We want our own six-axis welding robot arm. Our customers weld vehicle and machine frames, and they want one heavy arm that does MIG work now and can be re-tooled for handling later. That means 200 kg at the flange, with the load centre 240 mm ahead of it and 270 mm off its axis, another 50 kg on the forearm, and 2,400 mm from the base axis to the wrist centre. From axis 1 to axis 6 I need ±185°, -146 to 0° (upright is -90), -119 to 155° (stretched is 0), ±350°, ±125° and ±350°, at 86, 84, 84, 100, 110 and 184°/s. It should repeat within 0.15 mm.

It ships on a stand that lifts its foot at least 500 mm, onto eight M20 anchors on a 950 mm circle. Without the stand it must drop onto plinths that customers already own: eight M24 in four pairs on a 956 mm circle, 16° within a pair, and two 25 mm pins on 960 mm, each midway in one of two opposite pairs. The tool face is ISO 9409-1-160-6-M10. Everything together stays under 2,000 kg, for the usual hall crane. Our cabinet is finished: 400 V, three drives of 16 A and three of 7 A, 24 V for brakes, axis positions over RS-422. Welding is 360 A, water-cooled, in spatter and dust. If axis 1 or 2 runs into its end at full speed and full load, that may cost us cheap parts, but nothing of the main structure or the drives.

We'll build 600 a year. It's a mid-priced product: cost counts, but downtime costs customers more. We have machining, gear cutting, grinding, sheet work, welding and painting in house, though our lathes only take 500 mm of length. Foundries, forges, moulders, spring makers, electronics assemblers and drive suppliers are all within reach.

The designer's answer:

## What 200 kg at full stretch asks

The load centre lies 230 + 240 = 470 mm ahead of axis 5 and 270 mm off the flange's axis, so 542 mm from axis 5. That gives 200 × 9.81 × 0.542 = 1,060 N m on axes 4 and 5, about 1,100 with the wrist's own weight. Axis 6 sees 200 × 9.81 × 0.27 = 530 N m, say 540.

At the shoulder the payload's lever is 1,050 + 1,000 + 542 = 2,592 mm, or 5,090 N m before the arm weighs anything. Axis 1 carries no weight, only inertia. The other load cases are a crash into the end of axis 1 or 2, and hoses that must follow axes 4 and 6 through almost two turns each.

## Holding up the shoulder

A 16 A motor gives 26 N m. Through 256:1 at 85% that is 5,660 N m at axis 2, which the payload alone nearly uses up. The arm needs a balancer.

A counterweight 600 mm behind the axis would need about 1,160 kg to match the 6.8 kN m that I settle on below, and would break the 2,000 kg limit. A gas cylinder is compact, but its charge has to be watched. I choose three nested steel springs in a drum behind the shoulder. They pull a crank of 200 mm on the link. Together they give 93 N/mm: about 14 kN with the link upright, 35 kN with it level. Level, the lever is 195 mm, so they return 6.8 kN m. The worst steady load left on axis 2 is estimated at 4,690 N m.

The springs reach 640 MPa. They are coiled, ground, shot-peened and set. Each swing from upright to level takes them from about 260 to 640 MPa; their maker must confirm their life at that. The rod is 40 mm ground shafting; its M24 thread sees 35,000 / 353 = 99 MPa. The drum is an aluminium casting, and its 15 mm steel lid keeps the springs captive when the rod is unpinned.

## Where the wrist motors go

Motors at the wrist would save long shafts. But three of 12 kg, moved 1.5 m forward from behind the elbow, add 36 × 9.81 × 1.5 = 530 N m to axis 3, which has only 500 to spare. So they stand in a row behind the elbow and drive three concentric shafts through the forearm.

The outer shaft turns axis 4's hollow reducer. The middle and inner ones each turn a mitre pair in the fork and a 25 mm AT5 side belt. Axis 6 has a second mitre pair. All belts run ahead of the reducers, so their stretch is divided by 78 or more at the joint. Axis 5's peak puts 680 N on its belt, against 735 N that its teeth bear at full speed; the belt's maker has to confirm so small a margin.

The inner shaft is about 1.19 m long and the lathes take 500 mm. Each shaft is therefore a precision tube with two turned ends, pressed in, welded, tempered and straightened; only then are bearing seats and seal tracks ground. At axis 6's peak the inner shaft carries 22 N m, which is 65 MPa in its 12 mm spline necks. A steady bearing inside the middle shaft should lift the whirling speed to 4,300 rpm; that is an estimate still to be tested.

## Six drives against their loads

Every joint has a bought cycloidal reducer with its own main bearings, and a servo motor with brake and resolver.

- **Axis 1**, 209:1, is rated 4,600 N m. Its 9,600 N m peak brings the stretched arm to speed in about 0.4 s.
- **Axis 2**, 256:1, is rated 5,600 against 4,690. Its motor runs at 3,584 rpm of 3,600 allowed.
- **Axis 3**, 214:1, is rated 4,400 against 3,900.
- **Axis 4**, 180:1, is rated 1,300 against 1,100.
- **Axis 5**, 130:1 times 50/40 in the belt, is rated 1,200 against 1,100.
- **Axis 6**, 78:1 times 50/40, is rated 700 against 540.

Fifteen M20 screws on a 300 mm circle hold each large reducer's output. At 161 kN each and a friction of 0.12 they hold 43 kN m, against peaks of 9.8.

## Iron behind, aluminium ahead

Base, column and link are ductile iron. In aluminium the same sections would bend over twice as far. Arm, wrist housing, fork and swing housing are A356-T6, because their weight hangs on axes 2 and 3.

All are sand-cast, then milled or turned. At 600 a year a die of this size doesn't pay, and the cored hollows would be slow to weld up. Draft, 3 mm of machining stock and core openings follow from that. The column's neck is a closed box with side walls of 24 and 26 mm, as the balancer twists it. The link is hollow with walls of mostly 13 mm and takes the robot's harness inside. The fork's right cheek carries all of axis 5's torque, so it runs at full height into the neck; the left side has a floating bearing.

The stand is a rolled 808 mm tube with 10 mm wall between two flanges. Its four top pads are milled after welding, so that the foot sits in one plane. Sheet covers, panels and brackets are laser-cut, and bent or rolled where their shape needs it. Four long gauge pins per robot make 2,400 a year, enough to cold-head; the single short one is turned.

## Stops that give way cheaply

Axis 1 turns through 370°, so a fixed stop would block it. A pin in the column pushes a slider along a short track, which begins to stop it at ±187°. On axis 2 a lug on the link meets one of two posts, 2° past each end.

Between them stand soft aluminium blocks, 28 mm across and 64 long. Axis 1 brings 2.9 kJ; a block should take it in 29 mm, ending at 155 kN. Two 16 mm shear pins then see 155,000 / 402 = 385 MPa. At 221 mm radius the blow is 34 kN m, or 9 kN of shear on each floor anchor. With 2 × 2,900 / 1.5² = 2,580 kg m² turning, it brakes the arm at 13.2 rad/s². If axis 5 then stands upright, the load puts up to 200 × 13.2 × 2.94 × 0.542 = 4.2 kN m on it, over its peak of 2.8. With the load above the forearm's line, axis 4 can see 200 × 13.2 × 2.4 × 0.542 = 3.4 kN m, over its 3.0, and axis 6 200 × 13.2 × 2.87 × 0.27 = 2.0 kN m, over its 1.7. Axes 3 and 5 have polyurethane buffers.

A closed cable guide would shut axis 1's blocks in, and the column would have to come off to change one. So the guide has a front section of 80° on two screws of its own. With axis 1 at -90° the cable loop, by its drawn length, leaves about 340 mm free ahead of it, and the section is 312 mm wide. Once the front band is off, it draws out forward and the blocks follow.

## Cables and hoses through two turns

Twelve screened cables run in one harness. It rolls in a loop round the base for axis 1, passes the neck, climbs inside the link and arches over the elbow. Resolver signals end at a board in a box behind the base, which reports by RS-422.

The welding lines run outside the link in a conduit of their own, so they can be changed without opening the robot. They end at a feeder on the forearm. A push-pull torch on a magnetic breakaway mount takes the wire from there. Its 2,700 mm hosepack slides through a ring, and a loop behind the ring pays out what the wrist winds up.

## Putting it together and keeping it running

Stand, base and axis 1's reducer come first, then the column. The link arrives with axis 2's reducer already on it and is swung on the hoist to bare each flange screw. Arm and balancer follow. The wrist is built on a bench and slides in from the front with its two inner shafts.

The main motors draw out with their input gears. Their brakes go with them and nothing then holds the link or the arm, so axes 2 and 3 each need a locking pin, sized for the hanging weight and the springs' pull, that is put in first. A wrist motor takes its brake along too, so the tool is first removed or propped. The front half of the base band has no cable through it and comes off to reach axis 1's oil drain and crush blocks. Axes 1 to 5 are zeroed with a probe on a sprung pin, axis 6 by two engraved lines. Three M20 threads take lifting eyes.

## Check against the brief

Two changes are still open, and the model that follows doesn't have them: the locking pins for axes 2 and 3, and longer or newly led lines at wrist and elbow. Both must be in it before its release.

- **Payload, 200 kg plus 50 kg:** met on steady torque on every axis; axis 5 has least to spare, 9%. That rests on an estimated wrist weight; weighed, it may add no more than 1,200 - 1,063 = 137 N m. The moment ratings of the reducers' main bearings are still to be confirmed with their supplier. Dressed for welding, the hose stay uses two of the four forearm threads.
- **Reach:** met, 350 + 1,050 + 1,000 = 2,400 mm.
- **Speeds:** met by motor speed and ratio: axis 2 needs 3,584 rpm and the others up to 3,000, of 3,600. Lifting the full load at full speed overloads the motors for a second or two: axis 2 then needs 4,690 × 1.47 / 0.85 = 8.1 kW from a 4.9 kW motor. That duty is to be tested.
- **Ranges:** met by the joints, missed by the lines on them. Near the ends of two wrist axes at once the hosepack bends tighter than such lines like, and both elbow loops bend hard when the arm folds right back. Work there shortens their life. The hosepack and both loops must be lengthened or led anew until they keep to their makers' bend radii over the full ranges; longer ones swing wider, so their clearance has to be checked again. The cell must leave slack for ±185° in the welding lines behind the column.
- **Repeatability, 0.15 mm:** to be tested; there are no encoders at the outputs.
- **Foot height:** met, 560 mm.
- **Anchors, plinth pattern and tool face:** met: eight M20 on 950 mm; eight M24 on 956 mm, paired at 16°, with two 25 mm pins on 960 mm; six M10 on 160 mm.
- **Mass under 2,000 kg:** met. The design mass is 1,490 kg; as drawn it comes to about 1,670, with the excess mostly in the column and the balancer.
- **Cabinet:** met, with three motors of 16 A and three of 7 A, 24 V brakes and positions over RS-422.
- **Welding:** 360 A with water cooling is met by the torch and its cable; life in spatter and dust is to be tested.
- **Crash:** to be tested, and not yet shown to spare the drives. The supplier of reducers 4, 5 and 6 must allow 3.4, 4.2 and 2.0 kN m in an emergency, or axis 1 needs softer, longer blocks. Axis 2's energy, with weight and springs, is still to be worked out. Axis 1's blocks are changed with the column in place.
- **Downtime:** missed for motors 2 and 3. Without the locking pins neither may be drawn out of a standing robot. With the link level, the springs' 6.8 kN m alone would put 31 kN on a pin 222 mm from axis 2. Where a hand can reach the pins, and what takes them in column, link and arm, has to be worked out.
- **Price:** not costed.

design.py (build123d, millimetres) builds the pieces and their assembly, and ends with product, the parts list, where each made piece names the folder of its shop programs. Part 1 of 7:

FILE: design.py
"""Six-axis arm of the 200 kg, 2,400 mm class on a welded pedestal, dressed for MIG welding."""
import math
from bisect import bisect
from contextlib import contextmanager
from functools import cache, wraps
from itertools import accumulate
from types import SimpleNamespace as Sizes

from build123d import *


# Every link is built with x ahead, y to its left and z up.
# Axes
PEDESTAL_H = 560
A2_OUT, A2_UP = 350, 750
LINK_L = 1050
FOREARM_L, A4_DROP = 1000, 55
FLANGE_OUT = 230
POSE = {"A1": -2, "A2": -112, "A3": 94, "A4": -6, "A5": 54, "A6": 0}  # controller's angles: A2 -90 is upright, A3 0 is stretched
TRAVEL = {"A1": (-185, 185), "A2": (-146, 0), "A3": (-119, 155), "A4": (-350, 350), "A5": (-125, 125), "A6": (-350, 350)}
APPROACH = (18, -44, 60, -11, 50, 26)  # the torch over the start of a straight seam of 1,400, and then along it
SEAM = [(18, -41, 62, -12, 45, 27), (8, -45, 70, -7, 39, 15), (-2, -46, 72, 0, 38, 0), (-12, -44, 68, 7, 40, -14), (-21, -38, 58, 12, 46, -26)]

# Fits and shop sizes
STOCK, DRAFT, LEAD = 3, 1.5, 0.5  # machining stock on castings, their draft, lead-in of every seat
SLIP, SHAFT_GRIP, GRIP, CUP_GRIP = 0.04, 0.011, 0.02, 0.08  # on diameter: play of a pilot; interference of a ball bearing on its shaft and in its housing, and of a bush or drawn cup
HUB_PLAY, PIN_PLAY, SEAL_LEAD = 0.02, 0.12, 1  # a keyed hub, H7 on h6; the balancer's pins; lead-in of a bore that takes an O-ring
PITCH = {3: 0.5, 4: 0.7, 5: 0.8, 6: 1, 8: 1.25, 10: 1.5, 12: 1.75, 16: 2, 20: 2.5, 24: 3}
TAP_DRILL = {3: 2.5, 4: 3.3, 5: 4.2, 6: 5, 8: 6.8, 10: 8.5, 12: 10.2, 16: 14, 20: 17.5, 24: 21}
CLEAR = {3: 3.4, 4: 4.5, 5: 5.5, 6: 6.6, 8: 9, 10: 11, 12: 13.5, 16: 17.5, 20: 22, 24: 26}
SINK = {5: 10, 6: 11, 8: 15, 10: 18, 12: 20, 16: 26, 20: 33}
CAP_HEAD = {3: (5.5, 2.5), 4: (7, 3), 5: (8.5, 4), 6: (10, 5), 8: (13, 6), 10: (16, 8), 12: (18, 10), 16: (24, 14), 20: (30, 17)}  # ISO 4762: head, key
HEX = {8: (13, 5.3, 6.8), 20: (30, 12.5, 18), 24: (36, 15, 21.5)}  # ISO 4017 and 4032: across flats, head, nut
PLUGS = {10: (1, 8), 12: (1.5, 10)}  # DIN 906: pitch, length
SPLINE_M, NECK_W, NECK_STEP = 0.5, 7, 3  # involute splines of the wrist's shafts; the neck behind them, so much under the shaft, frees the hob and takes the hub's set screw
SPLINE_ANGLE = 25  # the maker's own profile, to which every hub is ordered; DIN 5480 has 30, for which there is no hob
HUB_SCREW, KEY_OUT = 4.5, 3.3  # that screw, from the shaft's shoulder; depth of a motor's key in its hub, DIN 6885


def polar(r, angle, about=(0, 0)):
    return about[0] + r * math.cos(math.radians(angle)), about[1] + r * math.sin(math.radians(angle))


def ring(d, count, start=None):
    return [polar(d / 2, (180 / count if start is None else start) + k * 360 / count) for k in range(count)]


def groups(d, each, step, start):
    """Bolts in three groups, one over each post of a reducer's carrier."""
    return [polar(d / 2, start + 120 * g + (k - (each - 1) / 2) * step) for g in range(3) for k in range(each)]


def corners(w, h, *radius, at=(0, 0)):
    return [(at[0] + a * w / 2, at[1] + b * h / 2, *radius) for a, b in ((-1, -1), (1, -1), (1, 1), (-1, 1))]


def sector(inner, outer, half, setback=0):
    """A piece of a ring, half degrees to each side of the x axis; its ends stand back from those radii by the setback."""
    ends = lambda r: half - math.degrees(math.asin(setback / r))
    arc = lambda r: [polar(r, -ends(r)), (r / math.cos(math.radians(ends(r))), 0, r), polar(r, ends(r))]
    return arc(outer) + arc(inner)[::-1]


def pair(span):
    return [(-span / 2, 0), (span / 2, 0)]


# Cycloidal reducers: z = 0 is the seat of the case, the output face lies at `height`
BIG = Sizes(flange=476, thick=30, body=410, height=114, pilot=398, back=10, hub=344, race=18, spigot=200, shaft=50, m=16, bolts=ring(446, 16), out_m=20, out=groups(300, 5, 15, 95), dowel=polar(150, 155), pin=16, kg=96)
MID = Sizes(flange=350, thick=20, body=300, height=85, pilot=284, back=40, hub=236, race=16, spigot=100, shaft=50, m=10, bolts=ring(326, 24), out_m=16, out=groups(204, 4, 18, 90), dowel=polar(102, 150), pin=12, kg=46)
ROLL = Sizes(flange=220, thick=16, body=186, height=72, pilot=172, back=8, hub=140, race=10, spigot=76, shaft=56, m=8, bolts=[p for p in ring(200, 20) if p[0] < 80], out_m=10, out=ring(112, 10), dowel=polar(56, 0), pin=8, kg=14)
BEND = Sizes(flange=240, thick=16, body=184, height=38, pilot=180, back=30, hub=140, race=11, spigot=0, shaft=26, m=8, bolts=ring(216, 16), out_m=10, out=ring(112, 12, 0), dowel=(0, 0), pin=16, kg=14)
TWIST = Sizes(flange=226, thick=12, body=194, height=44, pilot=178, back=24, hub=150, race=8, spigot=60, shaft=26, m=6, bolts=ring(210, 16), out_m=8, out=ring(126, 12), dowel=polar(44, 90), pin=8, kg=11)
SPIGOT_H = 4
RATIO = {"A1": 209, "A2": 256, "A3": 214, "A4": 180, "A5": 130, "A6": 78}  # of the reducers alone

# Servo motors: z = 0 is the flange, the shaft points down
MAIN = Sizes(side=190, pilot=180, bolts=ring(215, 4), m=12, flange=14, shaft=32, reach=58, key=10, body=212, length=255, cap=120, kg=23)
SMALL = Sizes(side=126, pilot=110, bolts=ring(130, 4), m=8, flange=10, shaft=24, reach=50, key=8, body=222, length=260, cap=84, kg=12)

# Zeroing: a probe screwed onto a gauge cartridge pushes its pin onto the next link, and finds the bottom of a notch there
ZERO = {"A1": 0, "A2": -90, "A3": 90, "A4": 0, "A5": 0}  # where the pins meet their notches; A6 is set by two engraved lines
GAUGE_FAR, GAUGE_NEAR, GAUGE_GAP, GAUGE_STROKE = 48, 15, 2, 5  # from the cartridge's seat to the next link, for a long and a short pin; the pin at rest stands clear by the gap
GAUGE_M, GAUGE_IN, GAUGE_OUT, GAUGE_BORE, GAUGE_FLOOR, GAUGE_HEAD = 12, 9, 16, 5, 2, 13
GAUGE_SPRING, NOTCH = (7.4, 0.6, 4, 13), (2, 6, 3)  # outside, wire, active coils and free length; drill, mouth and depth

# End stops of axes 1 and 2, screwed and dowelled to the flanges of their reducers. In a crash a block of soft aluminium is upset at 105 to 140 MPa, and is then changed.
# Stretched, at full speed and with 200 kg, A1 brings 2.9 kJ: 29 of stroke, 155 kN at its end
OVERRUN = 2  # degrees from the end of the controller's range to a buffer
CRUSH_D, CRUSH_L, CRUSH_HALF, CRUSH_PEG = 28, 64, 8, (10, 8)  # a block lies along its circle, over twice so many degrees
TRACK_IN, TRACK_OUT, TRACK_HALF, TRACK_H, TRACK_FLOOR = 207, 237, 84, 50, 20
SLIDER_HALF, SLIDER_DOG, SLIDER_H, SLIDER_RUN, SLIDER_LIFT = 10, 4, 60, 16.2, 0.5  # the column's pin pushes a slider along the track, which lets it pass 180 degrees each way
STOP_PIN, STOP_PIN_FLATS = (40, 86), (28, 34)  # across and long; 530 MPa in that crash
POSTS_AT, POST_HALF, POST_H = (236.25, 11.25), 13, 50  # a lug on the link meets one post behind the shoulder, and one under the guard
GROOVE_W, TONGUE_H, TONGUE_PLAY = 12, 3.5, 0.2  # the slider's guide in the track
STOP_DOWEL, STOP_DOWEL_IN, TRACK_DOWELS, POST_DOWELS = 16, 20, (-67.5, -49, 49, 67.5), (-6.5, 6.5)  # degrees; two take each blow, at 390 MPa of shear
STOP_DOWEL_HOLE = 17  # they are shear pins and don't locate: a stop that slips bears on them before it reaches its screws
LUG_HALF, LUG_H, LUG_NOSE, GAUGE_LUG_AT = 6, 31, 64, 70.5  # the gauge's lug passes over the posts; only the stop lug has a nose
BUFFER_W, BUFFER_L, BUFFER_H = 44, 50, 25

# Pedestal
FLOOR_D, FLOOR_BORE, FLOOR_T = 1020, 740, 15
TUBE_D, TUBE_T = 808, 10
TOP_D, TOP_BORE, TOP_T, PAD_CUT = 1010, 740, 30, 3  # four pads are milled into it after welding
TOP_DRAINS = ring(770, 4, 0)  # they also hold it on the machine
ANCHORS = ring(950, 8, -7.5)

# Base
FOOT_R, FOOT_FLAT, FOOT_H, FOOT_GAP, PAD_W = 505, 456, 40, 8, 216
STUDS = [polar(478, a + b) for a in range(45, 360, 90) for b in (-8, 8)]
PIN_LINE, FOOT_PIN, PIN_SHANK = -45, 25, 12  # one round and one flattened locating pin, DIN 6321
FOOT_PINS = ring(960, 2, PIN_LINE)
TOWER_R, TOWER_H, BASE_WALL, DECK_T = 250, 216, 16, 36
TROUGH_R, TROUGH_Z = 424, 24
DRAINS = ring(580, 4, 0)  # they also hold it on the machine
SLEEVE_R, SLEEVE_T, SLEEVE_H = 238.2, 5, 90  # keeps the harness off the screws of reducer 1
SLEEVE_FRONT, SLEEVE_GAP = 40, 0.2  # its front section reaches so many degrees to each side; the degrees between the two sections
BAND_LOW, BAND_HIGH, BAND_T = (441, 103), (398, 308), 1.5  # radius and height of its two edges
BAND_SEAMS, BAND_GAP = (244, 64), 0.2  # where its front and its rear half begin, and the degrees between them
BAND_LAP, BAND_SCREWS = 24, (7.5, 60, 120, 172.5)  # from the seam
BAND_HOLE_Z, BAND_HOLE = 180, 54  # the harness comes in here
TONGUE_Z, TONGUE_X, TONGUE_SCREWS = 66, -525, corners(70, 160)
PANEL_HALF, PANEL_H, PANEL_W, PANEL_T, PANEL_LEAN, PANEL_X, PANEL_LIP = 295, 226, 170, 6, 14, -545, 50
HOOD_HALF, HOOD_W, HOOD_SKIRT, HOOD_T, SHELF_T, HOOD_SCREWS = 385, 260, 44, 3, 5, corners(110, 530)
STEP = [(-330, -400, 10), (75, -400, 10), (75, -190, 10), (-330, -190, 10)]
BOX_W, BOX_H, BOX_D, BOX_WALL, BOX_X, BOX_UP, LID_T = 230, 170, 88, 6, -490, 100, 5
GASKET_T, GASKET_GAP = 1.5, 1  # foam, squeezed to the washers under the lid
LID_Z = BOX_D + GASKET_GAP + LID_T
LID_SCREWS, BOX_SCREWS, BOARD_SCREWS = corners(BOX_W - 22, BOX_H - 22), corners(80, 122, at=(-32, 0)), corners(56, 108, at=(64, 0))
BOX_GLAND, GLAND_WINDOW, SOCKET_AT, BOARD_Z, BOARD = (-62, 0), 100, (56, 0), 68, corners(88, 126, 3, at=(56, 0))
GLANDS = [polar(34, a, BOX_GLAND) for a in range(30, 360, 60)]  # one for each cable
CABLE_D = {"main": 13.5, "wrist": 10, "resolver": 5.4}
BOARD_T = 1.6
X30_SCREWS = corners(32, 130, at=SOCKET_AT)  # heavy-duty bulkhead housing, size 24 B

# Rotating column
DISH_R, DISH_Z, DISH_T, HUB_TOP = 405, 312, 16, 370
A1_FACE = TOWER_H + BIG.height
A1_SPIGOT, A1_SPIGOT_H = 256, 44  # carries the motor
CHEEK_IN, CHEEK_OUT, CHEEK_R, CHEEK_WALL, CHEEK_AT = 36, 206, 250, 18, (347, 756)
A2_MOTOR_Y, A2_MOTOR_PAD = 82, 7  # the pad keeps the motor's screws out of the oil; the floor round it is thick enough to feed it
NECK_FRONT, NECK_BACK = [(328, 322), (352, 410), (405, 484)], [(158, 540), (160, 322)]
CABLE_PORT, DISH_PORT, PORT_D = (272, 450), polar(322, 126), 76
# The neck is a closed box, as the balancer twists it
NECK_ROOM, NECK_WALL, OUTER_PORT = [(190, 384, 30), (314, 384, 30), (338, 446, 60), (384, 504, 8), (280, 508, 200), (190, 552, 14)], 26, (252, 446)
NECK_FOOT = [(-24, 340), (44, 340), (44, 450), (30, 378, 40), (-24, 356)]  # a rib that spreads its inner rear corner onto the hub
COLUMN_DRAINS = [*((x, -158) for x in range(-620, -200, 100)), (190, -262), (240, -170), (-50, 262)]  # they also hold it on the machine
TIE_HOLES = [(-620, 510), (-520, 510), (-420, 510), (-320, 480), (-100, 400), (0, 420), (100, 440), (130, 510)]  # for cable ties; these hold it too
LUG_IN, LUG_OUT = 28, 68  # the balancer's left bearing
BRACKET_IN, BRACKET_OUT = -344, -390
BRACKET_BOLTS, BRACKET_PINS, BRACKET_PIN = [(-610, 436), (-440, 436)], [(-650, 446), (-394, 446)], 16
# x, left edge, then the heights of the rim's top and underside and of the floor's top and underside
TAIL = [(-70, 204, 325, 315, 324, 316), (-160, 200, 346, 322, 338, 315), (-250, 166, 402, 362, 339, 315), (-340, 126, 466, 388, 339, 316), (-450, 84, 474, 392, 342, 324), (-560, 70, 474, 392, 349, 332), (-670, 70, 470, 396, 353, 336)]
TAIL_RIGHT = -384
DISH_PAD, DISH_PAD_TOP = [(-92, -298, 14), (150, -298, 14), (150, -186, 14), (-92, -186, 14)], 398  # the flat-sided block on the right of the hub
GUARD_T, GUARD_W, GUARD_FROM, GUARD_TO, GUARD_CORNER, GUARD_SCREWS = 15, 72, -14, 92, 8, (0, 45, 67.5)

# Spring balancer: x = 0 is its trunnion, the rod runs along x
PIVOT, BALANCER_Y, CRANK = (-560, 622), -158, 200
DRUM_R, DRUM_RIB, DRUM_WALL, DRUM_BACK, DRUM_FRONT, DRUM_NOSE = 160, 12, 12, -222, 425, 480
DRUM_LID_T = 15  # it keeps the springs captive when the rod is unpinned
BREATHERS, SEAT_SCREWS, SEAT_HEADS = ring(130, 6), ring(190, 4), DRUM_FRONT - 3
TRUNNION_D, TRUNNION_Y = 50, 183
TRUNNION_PIN, CRANK_PIN, PIN_HEAD, PIN_SCREWS = (84, 67), (79, 126), 6, ring(64, 3, 90)  # across the head, and length
ROD_D, EYE_L, EYE_W, EYE_PLAY, PISTON_T = 40, 90, 40, 4, 24
SPRINGS = {"Outer spring": (280, 28, 8.75), "Middle spring": (212, 22, 11), "Inner spring": (156, 16, 14.5)}  # outside, wire, active coils
SPRING_FREE, SPRING_SEAT = 745, 395  # of the outer one. 93 N/mm together: 14 kN with the link upright, 35 kN and 640 MPa with it level
SEAT_T, SPRING_STEP, SPRING_PLAY = 5, 12, 3  # at both ends each spring stands on the steel pilot of the next larger
SPRING_RISE, DRUM_FLOOR = {name: k * SPRING_STEP for k, name in enumerate(SPRINGS)}, SPRING_SEAT + SEAT_T
ROD_L, ROD_SEAT = 808, 15  # the plate is dished by so much for the head of the rod's bolt
DRUM_BORE, BORED_L, WEAR_BAND, BUSH_L, WIPER_W = 2 * (DRUM_R - DRUM_WALL), 290, (1.5, 15), 50, 7  # the plate runs on a guide strip in the bored rear of the drum, until the front crush block is spent; the rod in a bush behind a wiper

# Link arm: half widths of its inner and outer outline up the link, and its two faces from the side
LINK_FACE, ELBOW_FACE = CHEEK_IN - BIG.height, -170
LINK_INNER, LINK_OUTER = (211, [(260, 180), (520, 158), (790, 150)], 176), (198, [(260, 132), (520, 92), (790, 88)], 124)
LINK_NEAR = [(-225, -86), (0, -90), (160, -112), (380, -138), (610, -158), (860, -178), (1050, -182), (1250, -182)]
LINK_FAR = [(30, -330), (230, -346), (400, -360), (615, -364), (830, -346), (1050, -296), (1250, -226)]
LINK_CROWN, LINK_WALL, LINK_FLOOR, ELBOW_FLOOR, ELBOW_R, ELBOW_POCKET = 16, 13, -122, -204, 163, 122
LINK_CLAMPS, LINK_PAD_Y, LINK_BOSSES = (206, 876), -368, (440, 595)
HUB_RECESS, LINK_HOLDS = 11, ([(0, 0), (-50, -40), (50, -40), (0, -60)], ring(36, 4))  # drains in both hubs, which also hold it on the machine
STOP_R, STOP_HALF, STOP_H = 210, 21, 52  # the lug that meets the elbow's buffers
MOUTH, MOUTH_Y, MOUTH_R = [(-240, -330), (330, -330), (330, -84, 60), (104, 56, 250), (-122, 62, 110), (-240, -56, 60)], -218, 56  # the arch by which the harness enters the link, and the rim that stands round the hub
MOUTH_LIP = [(186, -60), (230, -60), (230, 260), (160, 260)]  # the front wall swells inward to the rim's thickness, where the mouth ends it
HEEL = [(-320, -134), (-84, -134, 70), (22, -220, 130), (110, -222), (110, -400), (-320, -400)]  # seen from below: that rim falls away before the balancer's rod
COWL_R, COWL_TOP, COWL_NEAR, COWL_FAR, EAR_T = 58, (-134, 170), -84, -304, 38  # the rear wall flares out round the crank pin, and carries the two ears of its clevis
ROD_SLOT = [(-320, -260), (-62, -260), (-160, 54, 50), (-214, 52, 12), (-320, 250)]
ROD_GROOVE, ROD_LEAN = 46, 112  # across and in degrees: a round groove in that slot's lip clears the rod until the rear crush block is spent

# Arm: x runs along axis 4 from under axis 3; rows are x, y from, y to, z from, z to, fullness
ARM_BACK, ARM_FRONT, ARM_WALL, ARM_R = -300, 490, 12, 109
ARM_ROWS = [(ARM_BACK - STOCK, -78, 78, -212, 212, 6), (-220, -82, 82, -200, 204, 5), (-80, -92, 90, -160, 190, 3.2), (80, -102, 92, -122, 170, 2.5), (240, -113, 94, -98, 144, 2.2), (380, -115, 102, -101, 122, 2.1), (ARM_FRONT + STOCK, -ARM_R, ARM_R, -ARM_R, ARM_R, 2)]
A3_SEAT, A3_MOTOR_Y = ELBOW_FACE + MID.height, 60
BULKHEAD, TUBE_BEARING = -261, (45, 75, 16)  # its machined seat, and the 6009 that a retainer holds in it against a shoulder
MOTOR_PITCH, MOTOR_PADS = 140, {"A4": 16, "A5": 48, "A6": 120}
SLIDE_T, SLIDE_IN, SLIDE_OUT, SLIDE_SCREWS = 12, 6, 2, corners(142, 50)  # the two belt motors slide inward to take their belts, and are levered outward to tension them
MOTOR_ROW = {"A4": MOTOR_PITCH, "A5": -MOTOR_PITCH, "A6": 0}
CARRIER_SCREWS = [(y, z) for y in (-65, 65) for z in (-MOTOR_PITCH, 0, MOTOR_PITCH)]
CARRIER_PINS, CARRIER_GRIP = [(-65, 92), (65, 92)], 7
BLOCK_FROM, BLOCK_TO, BLOCK_Y, BLOCK_NOSE = 4, 32, -166, 346  # the elbow's stop block: its two flanks in degrees, its outer face, and how far its top runs forward
FEEDER_PAD, FEEDER_BACK, FEEDER_REACH, FEEDER_W, FEEDER_T, FEEDER_CORNER = (260, 112, 0), 60, 234, 156, 5, 26
FEEDER_PAD_SCREWS, FEEDER_SCREWS = corners(60, 50), corners(90, 44, at=(140, 42))
LOAD_PADS, LOAD_PAD_Z, LOAD_SCREWS = (330, 392), 130, [(0, -55), (0, 55)]  # four M10 for a further 50 kg on the forearm
STAY_W, STAY_T, STAY_FOOT, STAY_KNEE, STAY_RISE, STAY_L, STAY_TURN = 64, 6, -72, 86, 42, 410, -50  # the bar that holds the hosepack's ring off the front pair

# Wrist: x = 0 on axis 5
FORK_BACK, FORK_FLANGE = -362, 20
HOUSING_L, HOUSING_FLOOR, HOUSING_SCREWS = 130, 76, ring(166, 10)
A4_SEAL = HOUSING_FLOOR - SPIGOT_H - 10  # the seat of a shaft seal 45 x 65 x 8
NEAR_IN, NEAR_OUT, NEAR_R = -104, -146, 92
NEAR_ROOT, NEAR_BLEND, FAR_BLEND = (-170, 81), 40, 22  # the right arm takes all the torque of axis 5, and runs at its full height into the neck
FAR_IN, BELT_FLOOR, FAR_OUT, FAR_R, FAR_TAIL, COVER_H = 71, 89, 126, 88, 52, 47
COVER_OUTSIDE, COVER_HOLLOW = (0, 0, 12), (13, 7, 5)  # wall, floor and radius
COVER_GRIP = 40  # the heads of its screws lie in its floor, as its wall is too thin for them
CROSS_X, CROSS_BED = {"A5": -286, "A6": -216}, {"A5": 121, "A6": BELT_FLOOR}  # each cross shaft has its outer bearing right under its pulley
BELT_Y = {axis: y + 10 for axis, y in CROSS_BED.items()}
# AT5 belts. The peak of 27 N m pulls with 680 N, the rated torque with 290; twelve teeth bear 735 N at full speed and 1,300 at rest.
PULLEY_W, BELT_W, BELT_T = 28, 25, 1.5
MOTOR_TEETH, CROSS_TEETH, AXIS_TEETH = 44, 40, 50
MOTOR_HUB, END_WASHER = (38, SMALL.reach + 1), (8.4, 32, 3)  # a motor pulley takes the whole shaft and key, and an end screw clamps it to the shaft's shoulder
# The side belts go on with 2.5 of slack. Eccentric rollers inside them take up 4.8 and more, and never bend them backwards.
ROLLER_D, ROLLER_STUD, ROLLER_THROW, ROLLER_SCREWS, ROLLER_TURNS = 52, 36, 10, [(-80, 24), (-80, -24)], (156, 189)
ROLLERS = {axis: polar(ROLLER_THROW, turn, screw) for axis, turn, screw in zip(CROSS_X, ROLLER_TURNS, ROLLER_SCREWS)}
GEAR_ROOM_END, NOSE_SEAT, NOSE_D, NOSE_W = -176, -182, 22, 6  # the inner shaft's nose runs in a 61900, in a boss on the gear room's end wall
NOSE_JOURNAL = 10
# Bore, outside and width. The cross shafts run in 6304s: 1,310 N from the belt on the worst, 35,000 h at a mean of 1,000 rpm.
CROSS_BEARING, PINION_BEARING, HOLLOW_BEARING = (20, 52, 15), (15, 35, 11), (30, 55, 13)
BELT_BEARING, BELT_RACE, BELT_SEAL_W = (30, 47, 17), (35, 18), 7  # both side belts overhang the hollow shaft of axis 6 on an NA4906; outside and width of its inner ring; the seal behind it
BELT_LIP, BELT_SHIM = (44, 3.5), (30, 42, 2.5)  # bore and thickness of the trunnion's lip over its outer ring; two support rings keep its inner ring from the pulley
BEVEL_M, BEVEL_Z, BEVEL_TOE, BEVEL_BACK = 2, 30, 23.4, 42
BEVEL_HUB, COUPLING_L, COUPLING_HUB = BEVEL_BACK - BEVEL_TOE, 69, 25
BEVEL_SCREW, COUPLING_SCREW, REAR_SCREW = HUB_SCREW - BEVEL_BACK, COUPLING_L - HUB_SCREW, PULLEY_W - HUB_SCREW  # set screws of gears, coupling and rear pulleys, along the axis
DRAW_GRIP = 29  # of the screw that draws an input gear onto its motor
SWING_SEAT, SWING_SIDE, SWING_R, SWING_FRONT = NEAR_IN + BEND.height, 64, 119, 166
CROTCH, CROTCH_WALL = 122, 19  # from axis 5 to the faces that carry its buffers, and from these to the oil
TRUNNION_SCREWS, CAP_SCREWS, PLATE_SCREWS = ring(84, 6), ring(104, 4), ring(116, 4)
CAP_D, CAP_H, PLATE_PILOT = 156, 11, 98
SHAFTS = {"A4": (45, 33), "A5": (30, 18), "A6": (15, 0)}  # journal and bore of the turned ends of the three concentric shafts
SHAFT_TUBES = {"A4": (42.4, 36, 36.5), "A5": (28, 22, 23), "A6": (14, 8, 8.5)}  # outside, bore and socket of the tube between them; bearings, seals and the grinding wheel pass over it
# Each end is pressed into its tube by a spigot, which centres it and backs a bevelled seam. Races, tracks and bearing seats are hardened and ground after welding.
SHAFT_SIDES, SHAFT_SEAMS, SHAFT_SPIGOT, SEAM_BEVEL = ("rear", "front"), {"A4": (-214, 520), "A5": (-60, 580), "A6": (-70, 628)}, 16, 1.5
A4_COLLAR, RUN_OUT = (50, 10), (0.5, 2.5)  # the shoulder of the 6009, and the groove before it in which the wheel runs out
# Each shaft is located at one place only: the outer at the bulkhead, the other two in the fork. Their rear ends stand clear of one another and grow freely.
SHAFT_GAP = 4
CUP_W, SEALED_W, STEADY_AT = 12, 16, 236  # open and sealed needle bearings; the steady bearing is pressed to a shoulder so deep in the middle shaft, and lifts the whirl of the two from 2,800 to 4,300 rpm
CUP_SEATS = {"A4": [(37, SEALED_W), (37, 5)], "A5": [(23, SEALED_W + 3), (21, CUP_W + 3)], "A6": []}  # bore and depth for bearings and seals, at the rear and the front
TRUNNION_FLOAT = 1  # the reducer alone locates axis 5: the outer ring of the 61820 slides in the fork
TOOL_D, TOOL_T, TOOL_PILOT, TOOL_SCREWS, TOOL_PIN = 200, 20, 100, ring(160, 6, 0), polar(80, 90)  # ISO 9409-1-160-6-M10
ADAPTER_T, SENSOR_D, SENSOR_H, SENSOR_SCREWS = 16, 56, 34, ring(40, 4)
WEDGE, WEDGE_T, WEDGE_SCREWS = [(-44, -59, 6), (16, -45, 40), (39, -29, 10), (50, 26, 60), (68, 83, 4), (30, 95, 4), (8, 27, 11), (-28, 23, 10)], 15, ring(28, 3, 90)
WEDGE_POCKET, WEDGE_POCKET_H = [(-36, -51), (16, -39), (-29, -9)], 9
CLAMP_AT, CLAMP_TURN, CLAMP_TILT = (31, 34), 72, 14  # on the wedge; the clamp's top leans the torch toward the flange's axis
CLAMP_FROM, CLAMP_TO, CLAMP_H, CLAMP_GRIP, CLAMP_SCREWS = -32, 58, 29, 14, [(-6, 0), (50, 0)]
HOLDER_L, HOLDER_W, HOLDER_H, RIB_PITCH, RIB_GROOVE = 86, 40, 60, 9, (3, 1.5)
HOLDER_EYE, HOLDER_EYE_R, HOLDER_EYE_H, HOLDER_CHEEK = (-24, 7), 13, 36, (26, 10, 94)  # the cheek, to which the drive is screwed: long, thick and high
HOLDER_SCREWS, DRIVE_SCREWS = [HOLDER_EYE, (34, 0)], [(103, 16), (103, 66)]
# The torch lies in the corner between holder and cheek; z runs along its wire
DRIVE_W, DRIVE_REAR, DRIVE_NUT = 54, -20, 110
TORCH_BEND, TORCH_NOZZLE, TORCH_TIP = (-13, 0, 232), (-31, 0, 282), (-62, 0, 344)
BOOT_WAY, BOOT_OUT, BOOT_RIBS = [(0, 0, -10), (-36, -2, -66), (-96, -50, -67)], (-0.79, -0.61, 0.09), 8  # the hosepack's bend protector
BOOT_BORE, BOOT_DEEP, BOOT_LIP = 38, 44, 12  # its bell mouth

# Conduits
DRESS = Sizes(bore=60, d=79, wall=11, wide=36, stand=62, turn=0, rise=0, screws=[(0, -30), (0, 30)], foot=(36, 78))  # the welding hoses
GUIDE = Sizes(**{**vars(DRESS), "d": 100, "wide": 24, "stand": 72})  # the same at the link's top, where they slide and turn in it
MAST = Sizes(**{**vars(DRESS), "stand": 118, "turn": 40, "rise": 30, "screws": [(0, -27), (0, 27)], "foot": (36, 68)})  # the same on the arm
HOSE = Sizes(bore=40, d=53, wall=6, wide=30, stand=37, turn=0, rise=0, screws=pair(88), foot=(104, 30))  # the robot's own harness
SADDLE = Sizes(**{**vars(HOSE), "stand": 42, "screws": [(0, z - sum(LINK_BOSSES) / 2) for z in LINK_BOSSES], "foot": (34, 176)})  # the same inside the link
ELBOW = Sizes(**{**vars(HOSE), "wide": 22, "stand": 46, "turn": MAST.turn, "rise": 8, "screws": MAST.screws, "foot": MAST.foot})  # the same on the arm
TRUNK = Sizes(**{**vars(HOSE), "d": 40})  # the same in the base, where it is braided
SWIVEL = Sizes(**{**vars(TRUNK), "turn": -24})  # the same under the column, aimed at the cable guide
RUNNER = Sizes(d=90, wall=24, stand=76, screws=pair(46), foot=(60, 26))  # a ring through which the torch's hosepack slides
LOOM = Sizes(**{**vars(HOSE), "d": 30})  # the cables of the four motors on the arm
CLAMP_FOOT = 8


# ---------------------------------------------------------------- sketches and bodies
def facing(way, x=0, y=0, z=0):
    """A work plane that looks along an axis. On the x planes the sketch's x is the piece's y, on the others its x."""
    normal = [(-1 if way[0] == "-" else 1) * (way[1] == a) for a in "XYZ"]
    return Plane((x, y, z), (0, 1, 0) if way[1] == "X" else (1, 0, 0), normal)


def segments(points):
    """Lines (a, b) and arcs (a, middle, b) round a polygon whose corners are (x, y) or (x, y, radius)."""
    bends = []
    for before, here, after in zip(points[-1:] + points[:-1], points, points[1:] + points[:1]):
        p = Vector(*here[:2])
        if len(here) == 2:
            bends.append([p])
            continue
        u, v = (Vector(*before[:2]) - p).normalized(), (Vector(*after[:2]) - p).normalized()
        half = math.acos(u.dot(v)) / 2
        leg = here[2] / math.tan(half)
        bends.append([p + u * leg, p + (u + v).normalized() * here[2] * (1 / math.sin(half) - 1), p + v * leg])
    return [s for a, b in zip(bends, bends[1:] + bends[:1]) for s in ([tuple(a)] if len(a) == 3 else []) + [(a[-1], b[0])] if (s[0] - s[-1]).length > 1e-6]


def outline(points):
    return Wire([Edge.make_line(*s) if len(s) == 2 else Edge.make_three_point_arc(*s) for s in segments(points)])


def inset(points, by, least=1):
    """An anticlockwise polygon with every side moved inward; no radius falls under the least."""
    out = []
    for before, here, after in zip(points[-1:] + points[:-1], points, points[1:] + points[:1]):
        p = Vector(*here[:2])
        u, v = (Vector(0, 0, 1).cross(d).normalized() for d in (p - Vector(*before[:2]), Vector(*after[:2]) - p))
        q = p + (u + v) * (by / (1 + u.dot(v)))
        out.append((q.X, q.Y, *(max(r - math.copysign(1, u.cross(v).Z) * by, least) for r in here[2:])))
    return out


def prism(points, plane, height, draft=0):
    """A polygon extruded from a plane, narrowing by its draft."""
    if not draft:
        return Solid.extrude(plane * Face(outline(points)), plane.z_dir * height)
    return Solid.make_loft([plane * outline(points), plane.offset(height) * outline(inset(points, abs(height) * math.tan(math.radians(draft))))], True)


def spun(profile, plane=Plane.XY):
    """A profile of (radius, height) revolved about a plane's normal."""
    return Solid.revolve(Plane(plane.origin, plane.x_dir, -plane.y_dir) * Face(outline(profile)), 360, Axis(plane.origin, plane.z_dir))


def disc(d, z0, z1, plane=Plane.XY, bore=0, draft=0):
    return spun([(bore / 2, z0), (d / 2, z0), (d / 2 - abs(z1 - z0) * math.tan(math.radians(draft)), z1), (bore / 2, z1)], plane)


def on(plane, point, height=0):
    return Plane(plane.from_local_coords((*point, height)), plane.x_dir, plane.z_dir)


def oval(x0, r0, x1, r1):
    """The outline round two circles on the x axis."""
    lean = math.degrees(math.acos((r0 - r1) / (x1 - x0)))
    a, b, c, d = polar(r0, lean, (x0, 0)), polar(r0, -lean, (x0, 0)), polar(r1, -lean, (x1, 0)), polar(r1, lean, (x1, 0))
    return Wire([Edge.make_three_point_arc(a, (x0 - r0, 0), b), Edge.make_line(b, c), Edge.make_three_point_arc(c, (x1 + r1, 0), d), Edge.make_line(d, a)])


def section(x, y0, y1, z0, z1, fullness):
    """A closed outline across x: fullness 2 is an ellipse, 6 nearly square."""
    swell = lambda v: math.copysign(abs(round(v, 9)) ** (2 / fullness), v)
    fine = [Vector(x, (y0 + y1 + (y1 - y0) * swell(a)) / 2, (z0 + z1 + (z1 - z0) * swell(b)) / 2) for a, b in (polar(1, 90 + k / 2) for k in range(721))]
    run = [0, *accumulate((b - a).length for a, b in zip(fine, fine[1:]))]
    spots = [(bisect(run, s := run[-1] * k / 32) - 1, s) for k in range(32)]
    return Wire([Edge.make_spline([fine[i] + (fine[i + 1] - fine[i]) * ((s - run[i]) / (run[i + 1] - run[i])) for i, s in spots], periodic=True, parameters=list(range(33)))])


def body(rows, wall=0):
    return Solid.make_loft([section(x, y0 + wall, y1 - wall, z0 + wall, z1 - wall, n) for x, y0, y1, z0, z1, n in rows])


def join(*solids):
    for solid in solids:
        add(solid, clean=False)


def cut(*solids):
    if CHIPS and FEATURES:
        CHIPS[-1].extend(solids)
    else:
        add(list(solids), mode=Mode.SUBTRACT, clean=False)


# ---------------------------------------------------------------- machined features
# Each one cuts the piece that is being built and is noted in its feature list, from which its programs are written.
FEATURES, CHIPS = [], []


@contextmanager
def machining():
    """Gathers the machined features of a large casting, and takes them from it in one cut."""
    CHIPS.append([])
    yield
    cut(*CHIPS.pop())


def piece(make):
    @cache
    @wraps(make)
    def built(*sizes):
        FEATURES.clear()
        part = make(*sizes)
        part.features = list(FEATURES)
        return part
    return built


def turned(profile):
    FEATURES.append(Sizes(kind="turn", plane=Plane.XY, profile=profile))
    revolve(Plane.XZ * Face(outline(profile)), Axis.Z)


def plate(points, thick, windows=()):
    """A flat blank: a polygon or a diameter, with windows (x, y, diameter) or polygons."""
    FEATURES.append(Sizes(kind="blank", plane=Plane.XY, points=points, thick=thick, windows=windows))
    extrude(Face(outline(points) if isinstance(points, list) else Wire.make_circle(points / 2)), thick, dir=(0, 0, 1))
    if windows:
        cut(*(prism(w, Plane.XY, thick) if isinstance(w, list) else disc(w[2], 0, thick, on(Plane.XY, w[:2])) for w in windows))


def folded(path, y0, y1, thick, windows=(), corner=0):
    """A strip from y0 to y1, folded along a path of (x, z) with the metal on its left. Windows: (leg, along it, y, diameter). Its far end has round corners."""
    radius = 1.25 * thick
    FEATURES.append(Sizes(kind="fold", plane=Plane.XY, path=path, y0=y0, y1=y1, thick=thick, radius=radius, windows=windows, corner=corner))
    ways = [(Vector(*b) - Vector(*a)).normalized() for a, b in zip(path, path[1:])]
    lefts = [Vector(-w.Y, w.X) for w in ways]
    near, far = [], []
    for p, u, v in zip(path, lefts[:1] + lefts, lefts + lefts[-1:]):
        q, turn = Vector(*p) + (u + v) * (thick / (1 + u.dot(v))), u.cross(v).Z
        near.append((*p, radius + thick * (turn > 0)) if abs(turn) > 1e-6 else p)
        far.append((q.X, q.Y, radius + thick * (turn < 0)) if abs(turn) > 1e-6 else (q.X, q.Y))
    strip = prism(near + far[::-1], facing("-Y", y=y1), y1 - y0)
    if corner:
        tip = strip.faces().sort_by(Axis((0, 0, 0), (ways[-1].X, 0, ways[-1].Y)))[-1]
        strip = strip.fillet(corner, tip.edges().sort_by(SortBy.LENGTH)[:2])
    add(strip)
    for leg, along, y, d in windows:
        at = Vector(*path[leg]) + ways[leg] * along
        cut(disc(d, -1, thick + 1, Plane((at.X, y, at.Y), z_dir=(lefts[leg].X, 0, lefts[leg].Y))))


def faced(plane, d, inner=0, stock=STOCK + 1):
    """A round face; inside `inner` there is nothing to cut."""
    FEATURES.append(Sizes(kind="face", plane=plane, d=d, inner=inner, stock=stock))
    cut(disc(d, 0, stock, plane))


def milled(plane, w, h, stock=STOCK + 1):
    """A flat of w by h with the cutter's radius in its corners."""
    FEATURES.append(Sizes(kind="flat", plane=plane, w=w, h=h, stock=stock))
    cut(prism(corners(w, h, 11), plane, stock))


def bored(plane, d, depth, cored=0, lead=LEAD):
    FEATURES.append(Sizes(kind="bore", plane=plane, d=d, depth=depth, cored=cored, lead=lead))
    cut(spun([(0, -depth), (d / 2, -depth), *([(d / 2, -lead)] if lead else []), (d / 2 + lead, 0), (0, 0)], plane))


def barrel(plane, d, depth):
    """A long cored bore with its lead-in."""
    FEATURES.append(Sizes(kind="barrel", plane=plane, d=d, depth=depth, lead=SEAL_LEAD))
    cut(spun([(0, -depth), (d / 2, -depth), (d / 2, -SEAL_LEAD), (d / 2 + SEAL_LEAD, 0), (0, 0)], plane))


def holes(kind, plane, points, profile, **sizes):
    FEATURES.append(Sizes(kind=kind, plane=plane, points=points, **sizes))
    cut(*(spun(profile, on(plane, p)) for p in points))


def point_of(d):
    return d / 2 / math.tan(math.radians(59))


def drilled(plane, points, d, depth, above=0):
    tip = point_of(d) if d <= 25 else 0
    holes("drill", plane, points, [(0, -depth - tip), (d / 2, -depth), (d / 2, above), (0, above)], d=d, depth=depth, above=above)


def sunk(plane, points, d, depth, above=0):
    """Counterbores and spot faces."""
    holes("sink", plane, points, [(0, -depth), (d / 2, -depth), (d / 2, above), (0, above)], d=d, depth=depth, above=above)


def countersunk(plane, points, d, top, depth):
    holes("countersink", plane, points, [(0, -depth - point_of(d)), (d / 2, -depth), (d / 2, (d - top) / 2), (top / 2, 0), (0, 0)], d=d, top=top, depth=depth, above=0)


def tapped(plane, points, m, depth, above=0, fine=None):
    pitch = fine or PITCH[m]
    core, deep = m - fine if fine else TAP_DRILL[m], depth + 3 * pitch
    holes("tap", plane, points, [(0, -deep - point_of(core)), (core / 2, -deep), (core / 2, -depth), (m / 2, -depth), (m / 2, above), (0, above)], d=m, pitch=pitch, depth=depth, core=core, deep=deep, above=above)


def reamed(plane, points, d, depth, relief=2):
    core, deep = d - (0.2 if d <= 13 else 0.5), depth + relief
    holes("ream", plane, points, [(0, -deep - point_of(core)), (core / 2, -deep), (core / 2, -depth), (d / 2, -depth), (d / 2, 0), (0, 0)], d=d, depth=depth, core=core, deep=deep, above=0)


def key_seat(d, z):
    """The plane of a keyway on the +x side of a shaft along z."""
    return Plane((d / 2, 0, z), (0, 0, 1), (1, 0, 0))


def spline_teeth(d):
    return round(d / SPLINE_M) - 3


def spline(d, z0, z1, hub=False):
    """The teeth on a shaft of diameter d, or the room for them in a hub. Their flanks are drawn straight"""
    count, (root, tip) = spline_teeth(d), (-1, 1.2) if hub else (-1.25, 1)
    r = SPLINE_M * count / 2
    flank = [(r + h * SPLINE_M, math.degrees((SPLINE_M * (math.pi / 4 - h * math.tan(math.radians(SPLINE_ANGLE))) + hub * HUB_PLAY / 2) / r)) for h in (root, tip)]
    return prism([polar(q, k * 360 / count + a) for k in range(count) for q, a in [(q, -a) for q, a in flank] + flank[::-1]], Plane.XY.offset(z0), z1 - z0)


def spline_end(d, shoulder, end, seat=None):
    """A shaft's profile from its shoulder to its end: lead-in, neck, and the blank of the teeth, over which bearings and seals pass."""
    way, neck, tip = math.copysign(1, end - shoulder), (d - NECK_STEP) / 2, (d - SPLINE_M) / 2
    teeth, r = shoulder + way * NECK_W, (seat or d) / 2
    return [(r, shoulder - way * 2 * LEAD), (r - LEAD / 2, shoulder), (neck, shoulder), (neck, teeth), (tip, teeth), (tip, end - way), (tip - 1, end)]


def splined(d, shoulder, end):
    z0, z1 = sorted((shoulder + math.copysign(NECK_W, end - shoulder), end))
    FEATURES.append(Sizes(kind="spline", plane=Plane.XY, teeth=spline_teeth(d), z0=z0, z1=z1))
    cut(disc(d + 2, z0, z1) - spline(d, z0, z1))


def splined_bore(d, z0, z1):
    """With a lead-in at each end."""
    return [spline(d, z0, z1, hub=True), *(spun([(0, z), (d / 2 - 0.7, z), (d / 2 - 1.7, z + way), (0, z + way)]) for z, way in ((z0, 1), (z1, -1)))]


def oil_port(seat, wall, spot=True, m=12):
    """For a taper plug DIN 906, which seals in its thread."""
    pitch, length = PLUGS[m]
    if spot:
        sunk(seat, [(0, 0)], 18, 0, 4)
    drilled(seat, [(0, 0)], m - pitch, wall, 0 if spot else 2)
    tapped(seat, [(0, 0)], m, length + 4, 0 if spot else 2, fine=pitch)


def back_faced(plane, inner, d, width):
    """A ring cut behind a flange by a disc cutter; the face lies on the plane and looks away from the spindle."""
    FEATURES.append(Sizes(kind="back", plane=plane, inner=inner, d=d, width=width))
    cut(disc(d, -width, 0, plane, inner))


def faced_beyond(plane, bore, d, width):
    """Likewise, but from inside a bore."""
    FEATURES.append(Sizes(kind="beyond", plane=plane, bore=bore, d=d, width=width))
    cut(disc(d, -width, 0, plane))


def curved_slot(floor, r, half, high):
    """What an end mill takes that runs round the floor's origin, half degrees to each side of its x."""
    FEATURES.append(Sizes(kind="curve", plane=floor, r=r, half=half, high=high, d=GROOVE_W))
    with BuildSketch(floor) as slot:
        SlotArc(Edge.make_three_point_arc(polar(r, -half), (r, 0), polar(r, half)), GROOVE_W)
    extrude(slot.sketch, high, dir=floor.z_dir, mode=Mode.SUBTRACT)


def ledge(plane, length, high, d=20):
    """What an end mill takes that runs along the plane's x."""
    FEATURES.append(Sizes(kind="ledge", plane=plane, length=length, high=high, d=d))
    cut(prism(corners(length + d, d, d / 2), plane, high))


def routed(floor, path, d, high):
    """What an end mill takes that follows a path over a floor; its corners are (x, y) or (x, y, radius)."""
    runs = [run for run in segments(path) if (run[0], run[-1]) != (Vector(path[-1]), Vector(path[0]))]
    FEATURES.append(Sizes(kind="route", plane=floor, runs=runs, d=d, high=high))
    with BuildSketch(floor) as track:
        for run in runs:
            if len(run) == 2:
                SlotCenterPoint((run[0] + run[1]) / 2, run[1], d)
            else:
                SlotArc(Edge.make_three_point_arc(*run), d)
    extrude(track.sketch, high, dir=floor.z_dir, mode=Mode.SUBTRACT)


def side_faced(plane, size):
    """A square face between two arms, cut with the flank of an end mill from above and from below."""
    FEATURES.append(Sizes(kind="side", plane=plane, size=size))
    cut(prism(corners(size, size), plane, STOCK + 1))


def grooved(plane, places, length, w, depth):
    """Grooves along the plane's y, at the given x."""
    FEATURES.append(Sizes(kind="grooves", plane=plane, places=places, length=length, w=w, depth=depth))
    cut(*(prism(corners(w, length, at=(x, 0)), plane, -depth) for x in places))


# ---------------------------------------------------------------- pedestal and base
@piece
def make_floor_flange():
    with BuildPart() as flange:
        plate(FLOOR_D, FLOOR_T, [(0, 0, FLOOR_BORE)] + [(*p, CLEAR[20]) for p in ANCHORS])
    return flange.part


TUBE_H = PEDESTAL_H + PAD_CUT - FLOOR_T - TOP_T


@piece
def make_pedestal_tube():
    with BuildPart() as tube:
        with BuildSketch():
            Circle(TUBE_D / 2)
            Circle(TUBE_D / 2 - TUBE_T, mode=Mode.SUBTRACT)
        extrude(amount=TUBE_H)
    return tube.part


TOP_PADS = Plane.XY.offset(TOP_T - PAD_CUT)


@piece
def make_top_flange():
    with BuildPart() as flange:
        plate(TOP_D, TOP_T, [(0, 0, TOP_BORE)])
        drilled(Plane.XY.offset(TOP_T), TOP_DRAINS, 6, TOP_T + 0.5)
        for angle in range(45, 360, 90):
            milled(on(foot_pad(angle, TOP_PADS.origin.Z), (-22, 0)), 98, PAD_W + 20, PAD_CUT)
        tapped(TOP_PADS, STUDS, 24, TOP_T + 4)
        reamed(TOP_PADS, FOOT_PINS, PIN_SHANK, TOP_T)
    return flange.part


A1_SEAT, FOOT_TOP, TONGUE = facing("+Z", z=TOWER_H), facing("+Z", z=FOOT_H), facing("+Z", TONGUE_X, 0, TONGUE_Z)

BAND_LEAN = math.degrees(math.atan2(BAND_LOW[0] - BAND_HIGH[0], BAND_HIGH[1] - BAND_LOW[1]))


def round_axis_1(r, angle, z, way=1):
    """The seat of a clamp whose conduit runs round axis 1."""
    return Plane((*polar(r, angle), z), (*polar(1, angle), 0), (0, 0, way))


def radial(r, angle, z):
    """A seat that looks away from the z axis."""
    return Plane((*polar(r, angle), z), (0, 0, 1), (*polar(1, angle), 0))


BASE_CLAMP = round_axis_1(350, 222, TROUGH_Z + 6)
WELL_Z = TOWER_H - 14
A1_DRAIN, A1_FILLER = radial(TOWER_R, 45, WELL_Z), facing("+Z", -112, 0, BIG.height + A1_SPIGOT_H)  # at the floor of the well under reducer 1, and beside its motor


def bosses(seat, points, high, d=24):
    return [disc(d, 2, -high, on(seat, p), draft=-8) for p in points]


def boss_seats(seat, points, m=6, above=3):
    sunk(seat, points, 28, 0, above)
    tapped(seat, points, m, 14)


def gauge_seat(seat, wall, spot=True):
    """For the cartridge by which an axis is zeroed; its pin passes right through the wall."""
    if spot:
        sunk(seat, [(0, 0)], 20, 0, 5)
    drilled(seat, [(0, 0)], GAUGE_M - 1, wall)
    tapped(seat, [(0, 0)], GAUGE_M, GAUGE_IN + 2, fine=1)


def notched(seat):
    countersunk(seat, [(0, 0)], *NOTCH)


def band_r(z):
    return BAND_LOW[0] - (z - BAND_LOW[1]) * math.tan(math.radians(BAND_LEAN))


def on_band(angle, z=BAND_LOW[1] + BAND_LAP / 2):
    out, up = polar(1, BAND_LEAN)
    return Plane((*polar(band_r(z), angle), z), (*polar(1, angle + 90), 0), (*polar(out, angle), up))


def band_seats(seam):
    return [on_band(seam + angle) for angle in BAND_SCREWS]


def foot_pad(angle, z, way=1):
    return Plane((*polar(485, angle), z), (*polar(1, angle), 0), (0, 0, way))


def base_room():
    """The hollow under the tower, and the well in its deck."""
    well = BIG.pilot / 2 - STOCK
    return spun([(0, -40), (TOWER_R, -40), (TOWER_R - 2, FOOT_GAP), (TOWER_R - BASE_WALL + 2, TOWER_H - DECK_T - 8, 14), (150, TOWER_H - DECK_T + 6), (0, TOWER_H - DECK_T + 6)]), spun([(0, WELL_Z), (well - 1, WELL_Z, 3), (well, TOWER_H + 9), (0, TOWER_H + 9)])


@cache
def base_outer():
    lap, seat = BAND_LOW[1] + BAND_LAP, BAND_T + 0.3
    with BuildPart() as base:
        add(spun([(0, FOOT_GAP), (FOOT_R, FOOT_GAP), (FOOT_R - 1, 38, 6), (457, 58, 10), (BAND_LOW[0] + 4, BAND_LOW[1] - 1, 3), (BAND_LOW[0] - seat, BAND_LOW[1] - 1), (band_r(lap) - seat, lap, 3), (TROUGH_R - 4, lap, 3), (TROUGH_R - 8, TROUGH_Z, 32), (TOWER_R + 14, TROUGH_Z, 14), (TOWER_R, TOWER_H + STOCK), (0, TOWER_H + STOCK)]))
        for side in (-1, 1):
            cut(prism([(side * (FOOT_FLAT + 1), 0), (side * 520, 0), (side * 520, 100), (side * (FOOT_FLAT - 2), 100)], facing("+X", -300), 600))
        for angle in range(45, 360, 90):
            join(disc(2 * FOOT_R, FOOT_GAP, -STOCK, draft=3) & prism(corners(130, PAD_W + 8), foot_pad(angle, FOOT_GAP, -1), FOOT_GAP + STOCK, 3))
            cut(prism(corners(82, PAD_W - 12, 12), foot_pad(angle, FOOT_H + STOCK), 70, -2))
        join(prism(corners(150, 210, 20), facing("+Z", TONGUE_X + 20, 0, FOOT_GAP), TONGUE_Z + STOCK - FOOT_GAP, 3))
        cut(prism(corners(80, 44, 14), Plane((*polar(492, 6), 44), (*polar(1, 6), 0), (0, 0, 1)), 50, -10))
        join(*bosses(BASE_CLAMP, HOSE.screws, 10))
    return base.part


@piece
def make_base():
    with BuildPart() as base, machining():
        add(base_outer())
        cut(*base_room())
        drilled(facing("+Z", z=TROUGH_Z), DRAINS, 6, BASE_WALL + 1)
        for angle in range(45, 360, 90):
            milled(on(foot_pad(angle, 0, -1), (-22, 0)), 98, PAD_W + 20)
            milled(foot_pad(angle, FOOT_H), 78, PAD_W - 16)
        faced(A1_SEAT, 2 * TOWER_R + 10, BIG.pilot - 20)
        bored(A1_SEAT, BIG.pilot, BIG.back + 1, BIG.pilot - 10, SEAL_LEAD)
        tapped(A1_SEAT, BIG.bolts, BIG.m, 29)
        drilled(FOOT_TOP, STUDS, CLEAR[24], FOOT_H + 0.5)
        reamed(FOOT_TOP, FOOT_PINS, FOOT_PIN, FOOT_H + 1)
        oil_port(A1_DRAIN, TOWER_R - BIG.pilot / 2 + 9, spot=False)
        milled(TONGUE, 130, 230)
        tapped(TONGUE, TONGUE_SCREWS, 10, 20)
        boss_seats(BASE_CLAMP, HOSE.screws, above=8)
        for seam in BAND_SEAMS:
            for seat in band_seats(seam):
                tapped(seat, [(0, 0)], 5, 22)
    return base.part


def band_side(depth, beyond=0):
    """Its upper and lower edge, so far under the outside."""
    (inward, lower), (down, out) = polar(depth, BAND_LEAN), polar(beyond, BAND_LEAN)
    return [(r - inward + side * out, z - lower - side * down) for side, (r, z) in ((-1, BAND_HIGH), (1, BAND_LOW))]


@piece
def make_base_band(seam):
    """One half. The front one is the service cover: it draws off ahead, with no cable through it, and bares the oil drain of axis 1 and the cable loop. The rear one stays, with the harness."""
    with BuildPart() as band:
        revolve(Rot(0, 0, seam + BAND_GAP / 2) * (Plane.XZ * Face(outline(band_side(0) + band_side(BAND_T)[::-1]))), Axis.Z, 180 - BAND_GAP)
        for seat in band_seats(seam):
            drilled(seat, [(0, 0)], 6, 4, 1)
        if seam < 180:
            drilled(on_band(180, BAND_HOLE_Z), [(0, 0)], BAND_HOLE, 4, 1)
    return band.part


# ---------------------------------------------------------------- rotating column
A1_OUT, HUB_SEAT = facing("+Z", z=A1_FACE), facing("+Z", z=HUB_TOP - 2)
A2_SEAT, A2_MOTOR = facing("-Y", A2_OUT, CHEEK_IN, A2_UP), facing("+Y", A2_OUT, A2_MOTOR_Y, A2_UP)
LUG_SEAT, BRACKET_SEAT = facing("+Y", PIVOT[0], LUG_OUT, PIVOT[1]), facing("-Y", y=BRACKET_IN)
COLUMN_DRESS = [facing("+Z", 408, -26, 338), round_axis_1(392, 76, 338)]
COLUMN_HOSE = [round_axis_1(312, 172, DISH_Z - 2, -1), round_axis_1(272, 84, 372), facing("+Z", CABLE_PORT[0], -84, CABLE_PORT[1] - HOSE.stand + 14)]
OIL_SEAT, OIL_PORTS = A2_MOTOR.offset(-A2_MOTOR_PAD), [polar(162, 60), polar(162, 240)]  # drain and filler of axis 2
A2_SEAL = A2_MOTOR.offset(-5)
TRACK_R = (TRACK_IN + TRACK_OUT) / 2
PIN_SEAT = facing("+Z", -TRACK_R, 0, TOWER_H + BIG.thick + TRACK_H + 2 + STOP_PIN[1])  # under the stop pin's head
KEEPER_Z = TOWER_H + BIG.thick + TRACK_FLOOR - TONGUE_H + SLIDER_H + SLIDER_LIFT  # the ring over the stop slider
# For three swivel eyebolts, round the centre of gravity of the folded robot
LIFT_SEATS, LIFT_M = [facing("+Z", CHEEK_AT[0], 70, CHEEK_AT[1] + CHEEK_R + 1), facing("+Z", -590, (LUG_IN + LUG_OUT) / 2, 699), facing("+Z", 40, -262, DISH_PAD_TOP)], 20
A1_GAUGE = facing("+Z", *polar(197.5, 140), A1_FACE - 2 + GAUGE_FAR)


def flipped(plane, points=()):
    """The same plane seen from behind, and the same points on it."""
    return Plane(plane.origin, plane.x_dir, -plane.z_dir), [(x, -y) for x, y in points]


def tail_section(x, left, rim_top, rim_under, floor_top, floor_under):
    """The cradle under the balancer."""
    right, middle, rim, ledge = TAIL_RIGHT, BALANCER_Y, 62, 40
    at = lambda y, z: Vector(x, y, z)
    hollow = lambda y0, y1, z, low: Edge.make_bezier(at(y0, z), at(y0 + (middle - y0) * 0.3, low), at(middle, low - (z - low) / 3), at(y1 + (middle - y1) * 0.3, low), at(y1, z))
    line = lambda *points: [Edge.make_line(at(*a), at(*b)) for a, b in zip(points, points[1:])]
    return Wire([*line((right, rim_under), (right, rim_top), (right + rim, rim_top)), hollow(right + rim, left - ledge, rim_top, floor_top), *line((left - ledge, rim_top), (left, rim_top), (left, rim_under)), hollow(left, right, rim_under, floor_under)])


def cheek():
    """The barrel round axis 2 and the neck that it flows into."""
    front, top, back = (polar(CHEEK_R, a, CHEEK_AT) for a in (-55, 90, 205))
    side = Wire([Edge.make_spline([Vector(*p) for p in (*NECK_FRONT, front)], [polar(1, 80), polar(1, 35)]), Edge.make_three_point_arc(front, top, back), Edge.make_spline([Vector(*p) for p in (back, *NECK_BACK)], [polar(1, 295), (0, -1)]), Edge.make_line(NECK_BACK[-1], NECK_FRONT[0])])
    slab = Solid.extrude(facing("-Y", y=CHEEK_IN + 2) * Face(side), (0, CHEEK_OUT - CHEEK_IN - 2, 0))
    return slab.fillet(20, slab.faces().sort_by(Axis.Y)[-1].edges().sort_by(Axis.Z)[1:])


def cheek_pocket():
    """The ribbed hollow on the motor's side of the cheek."""
    inner = CHEEK_R - CHEEK_WALL - 6
    with BuildPart() as pocket:
        add(spun([(0, STOCK), (132, STOCK), (135, -A2_MOTOR_PAD), (190, -A2_MOTOR_PAD, 8), (204, 4, 6), (inner - 3, 4, 6), (inner, 140), (0, 140)], A2_MOTOR))
        cut(*(prism([(142, -18), (250, -18), (250, 114), (212, 114), (142, 10)], Plane(A2_MOTOR.origin, A2_MOTOR.from_local_coords(polar(1, a)) - A2_MOTOR.origin, A2_MOTOR.from_local_coords(polar(1, a - 90)) - A2_MOTOR.origin).offset(-7), 14) for a in range(30, 360, 60)))
    return pocket.part


def neck_room(beyond=5):
    """The core of the neck, which stands in its two ports."""
    inner, outer = facing("-Y", CABLE_PORT[0], CHEEK_IN, CABLE_PORT[1]), facing("+Y", OUTER_PORT[0], CHEEK_OUT, OUTER_PORT[1])
    with BuildPart() as room:
        add(prism(NECK_ROOM, facing("-Y", y=CHEEK_OUT - NECK_WALL), CHEEK_OUT - CHEEK_IN - 2 * NECK_WALL))
        fillet([e for e in room.edges() if e.bounding_box().size.Y < 1], 6)
        join(disc(PORT_D, -NECK_WALL - 8, beyond, inner), prism(corners(PORT_D + 10, PORT_D, PORT_D / 2), outer.offset(beyond), -beyond - NECK_WALL - 8))
    return room.part


TIE_BOSSES = [on(facing("-Y", y=y), p) for y, p in zip((38, 84), TIE_HOLES[2:4])]  # where the wall runs aslant, a boss gives the drill a square start
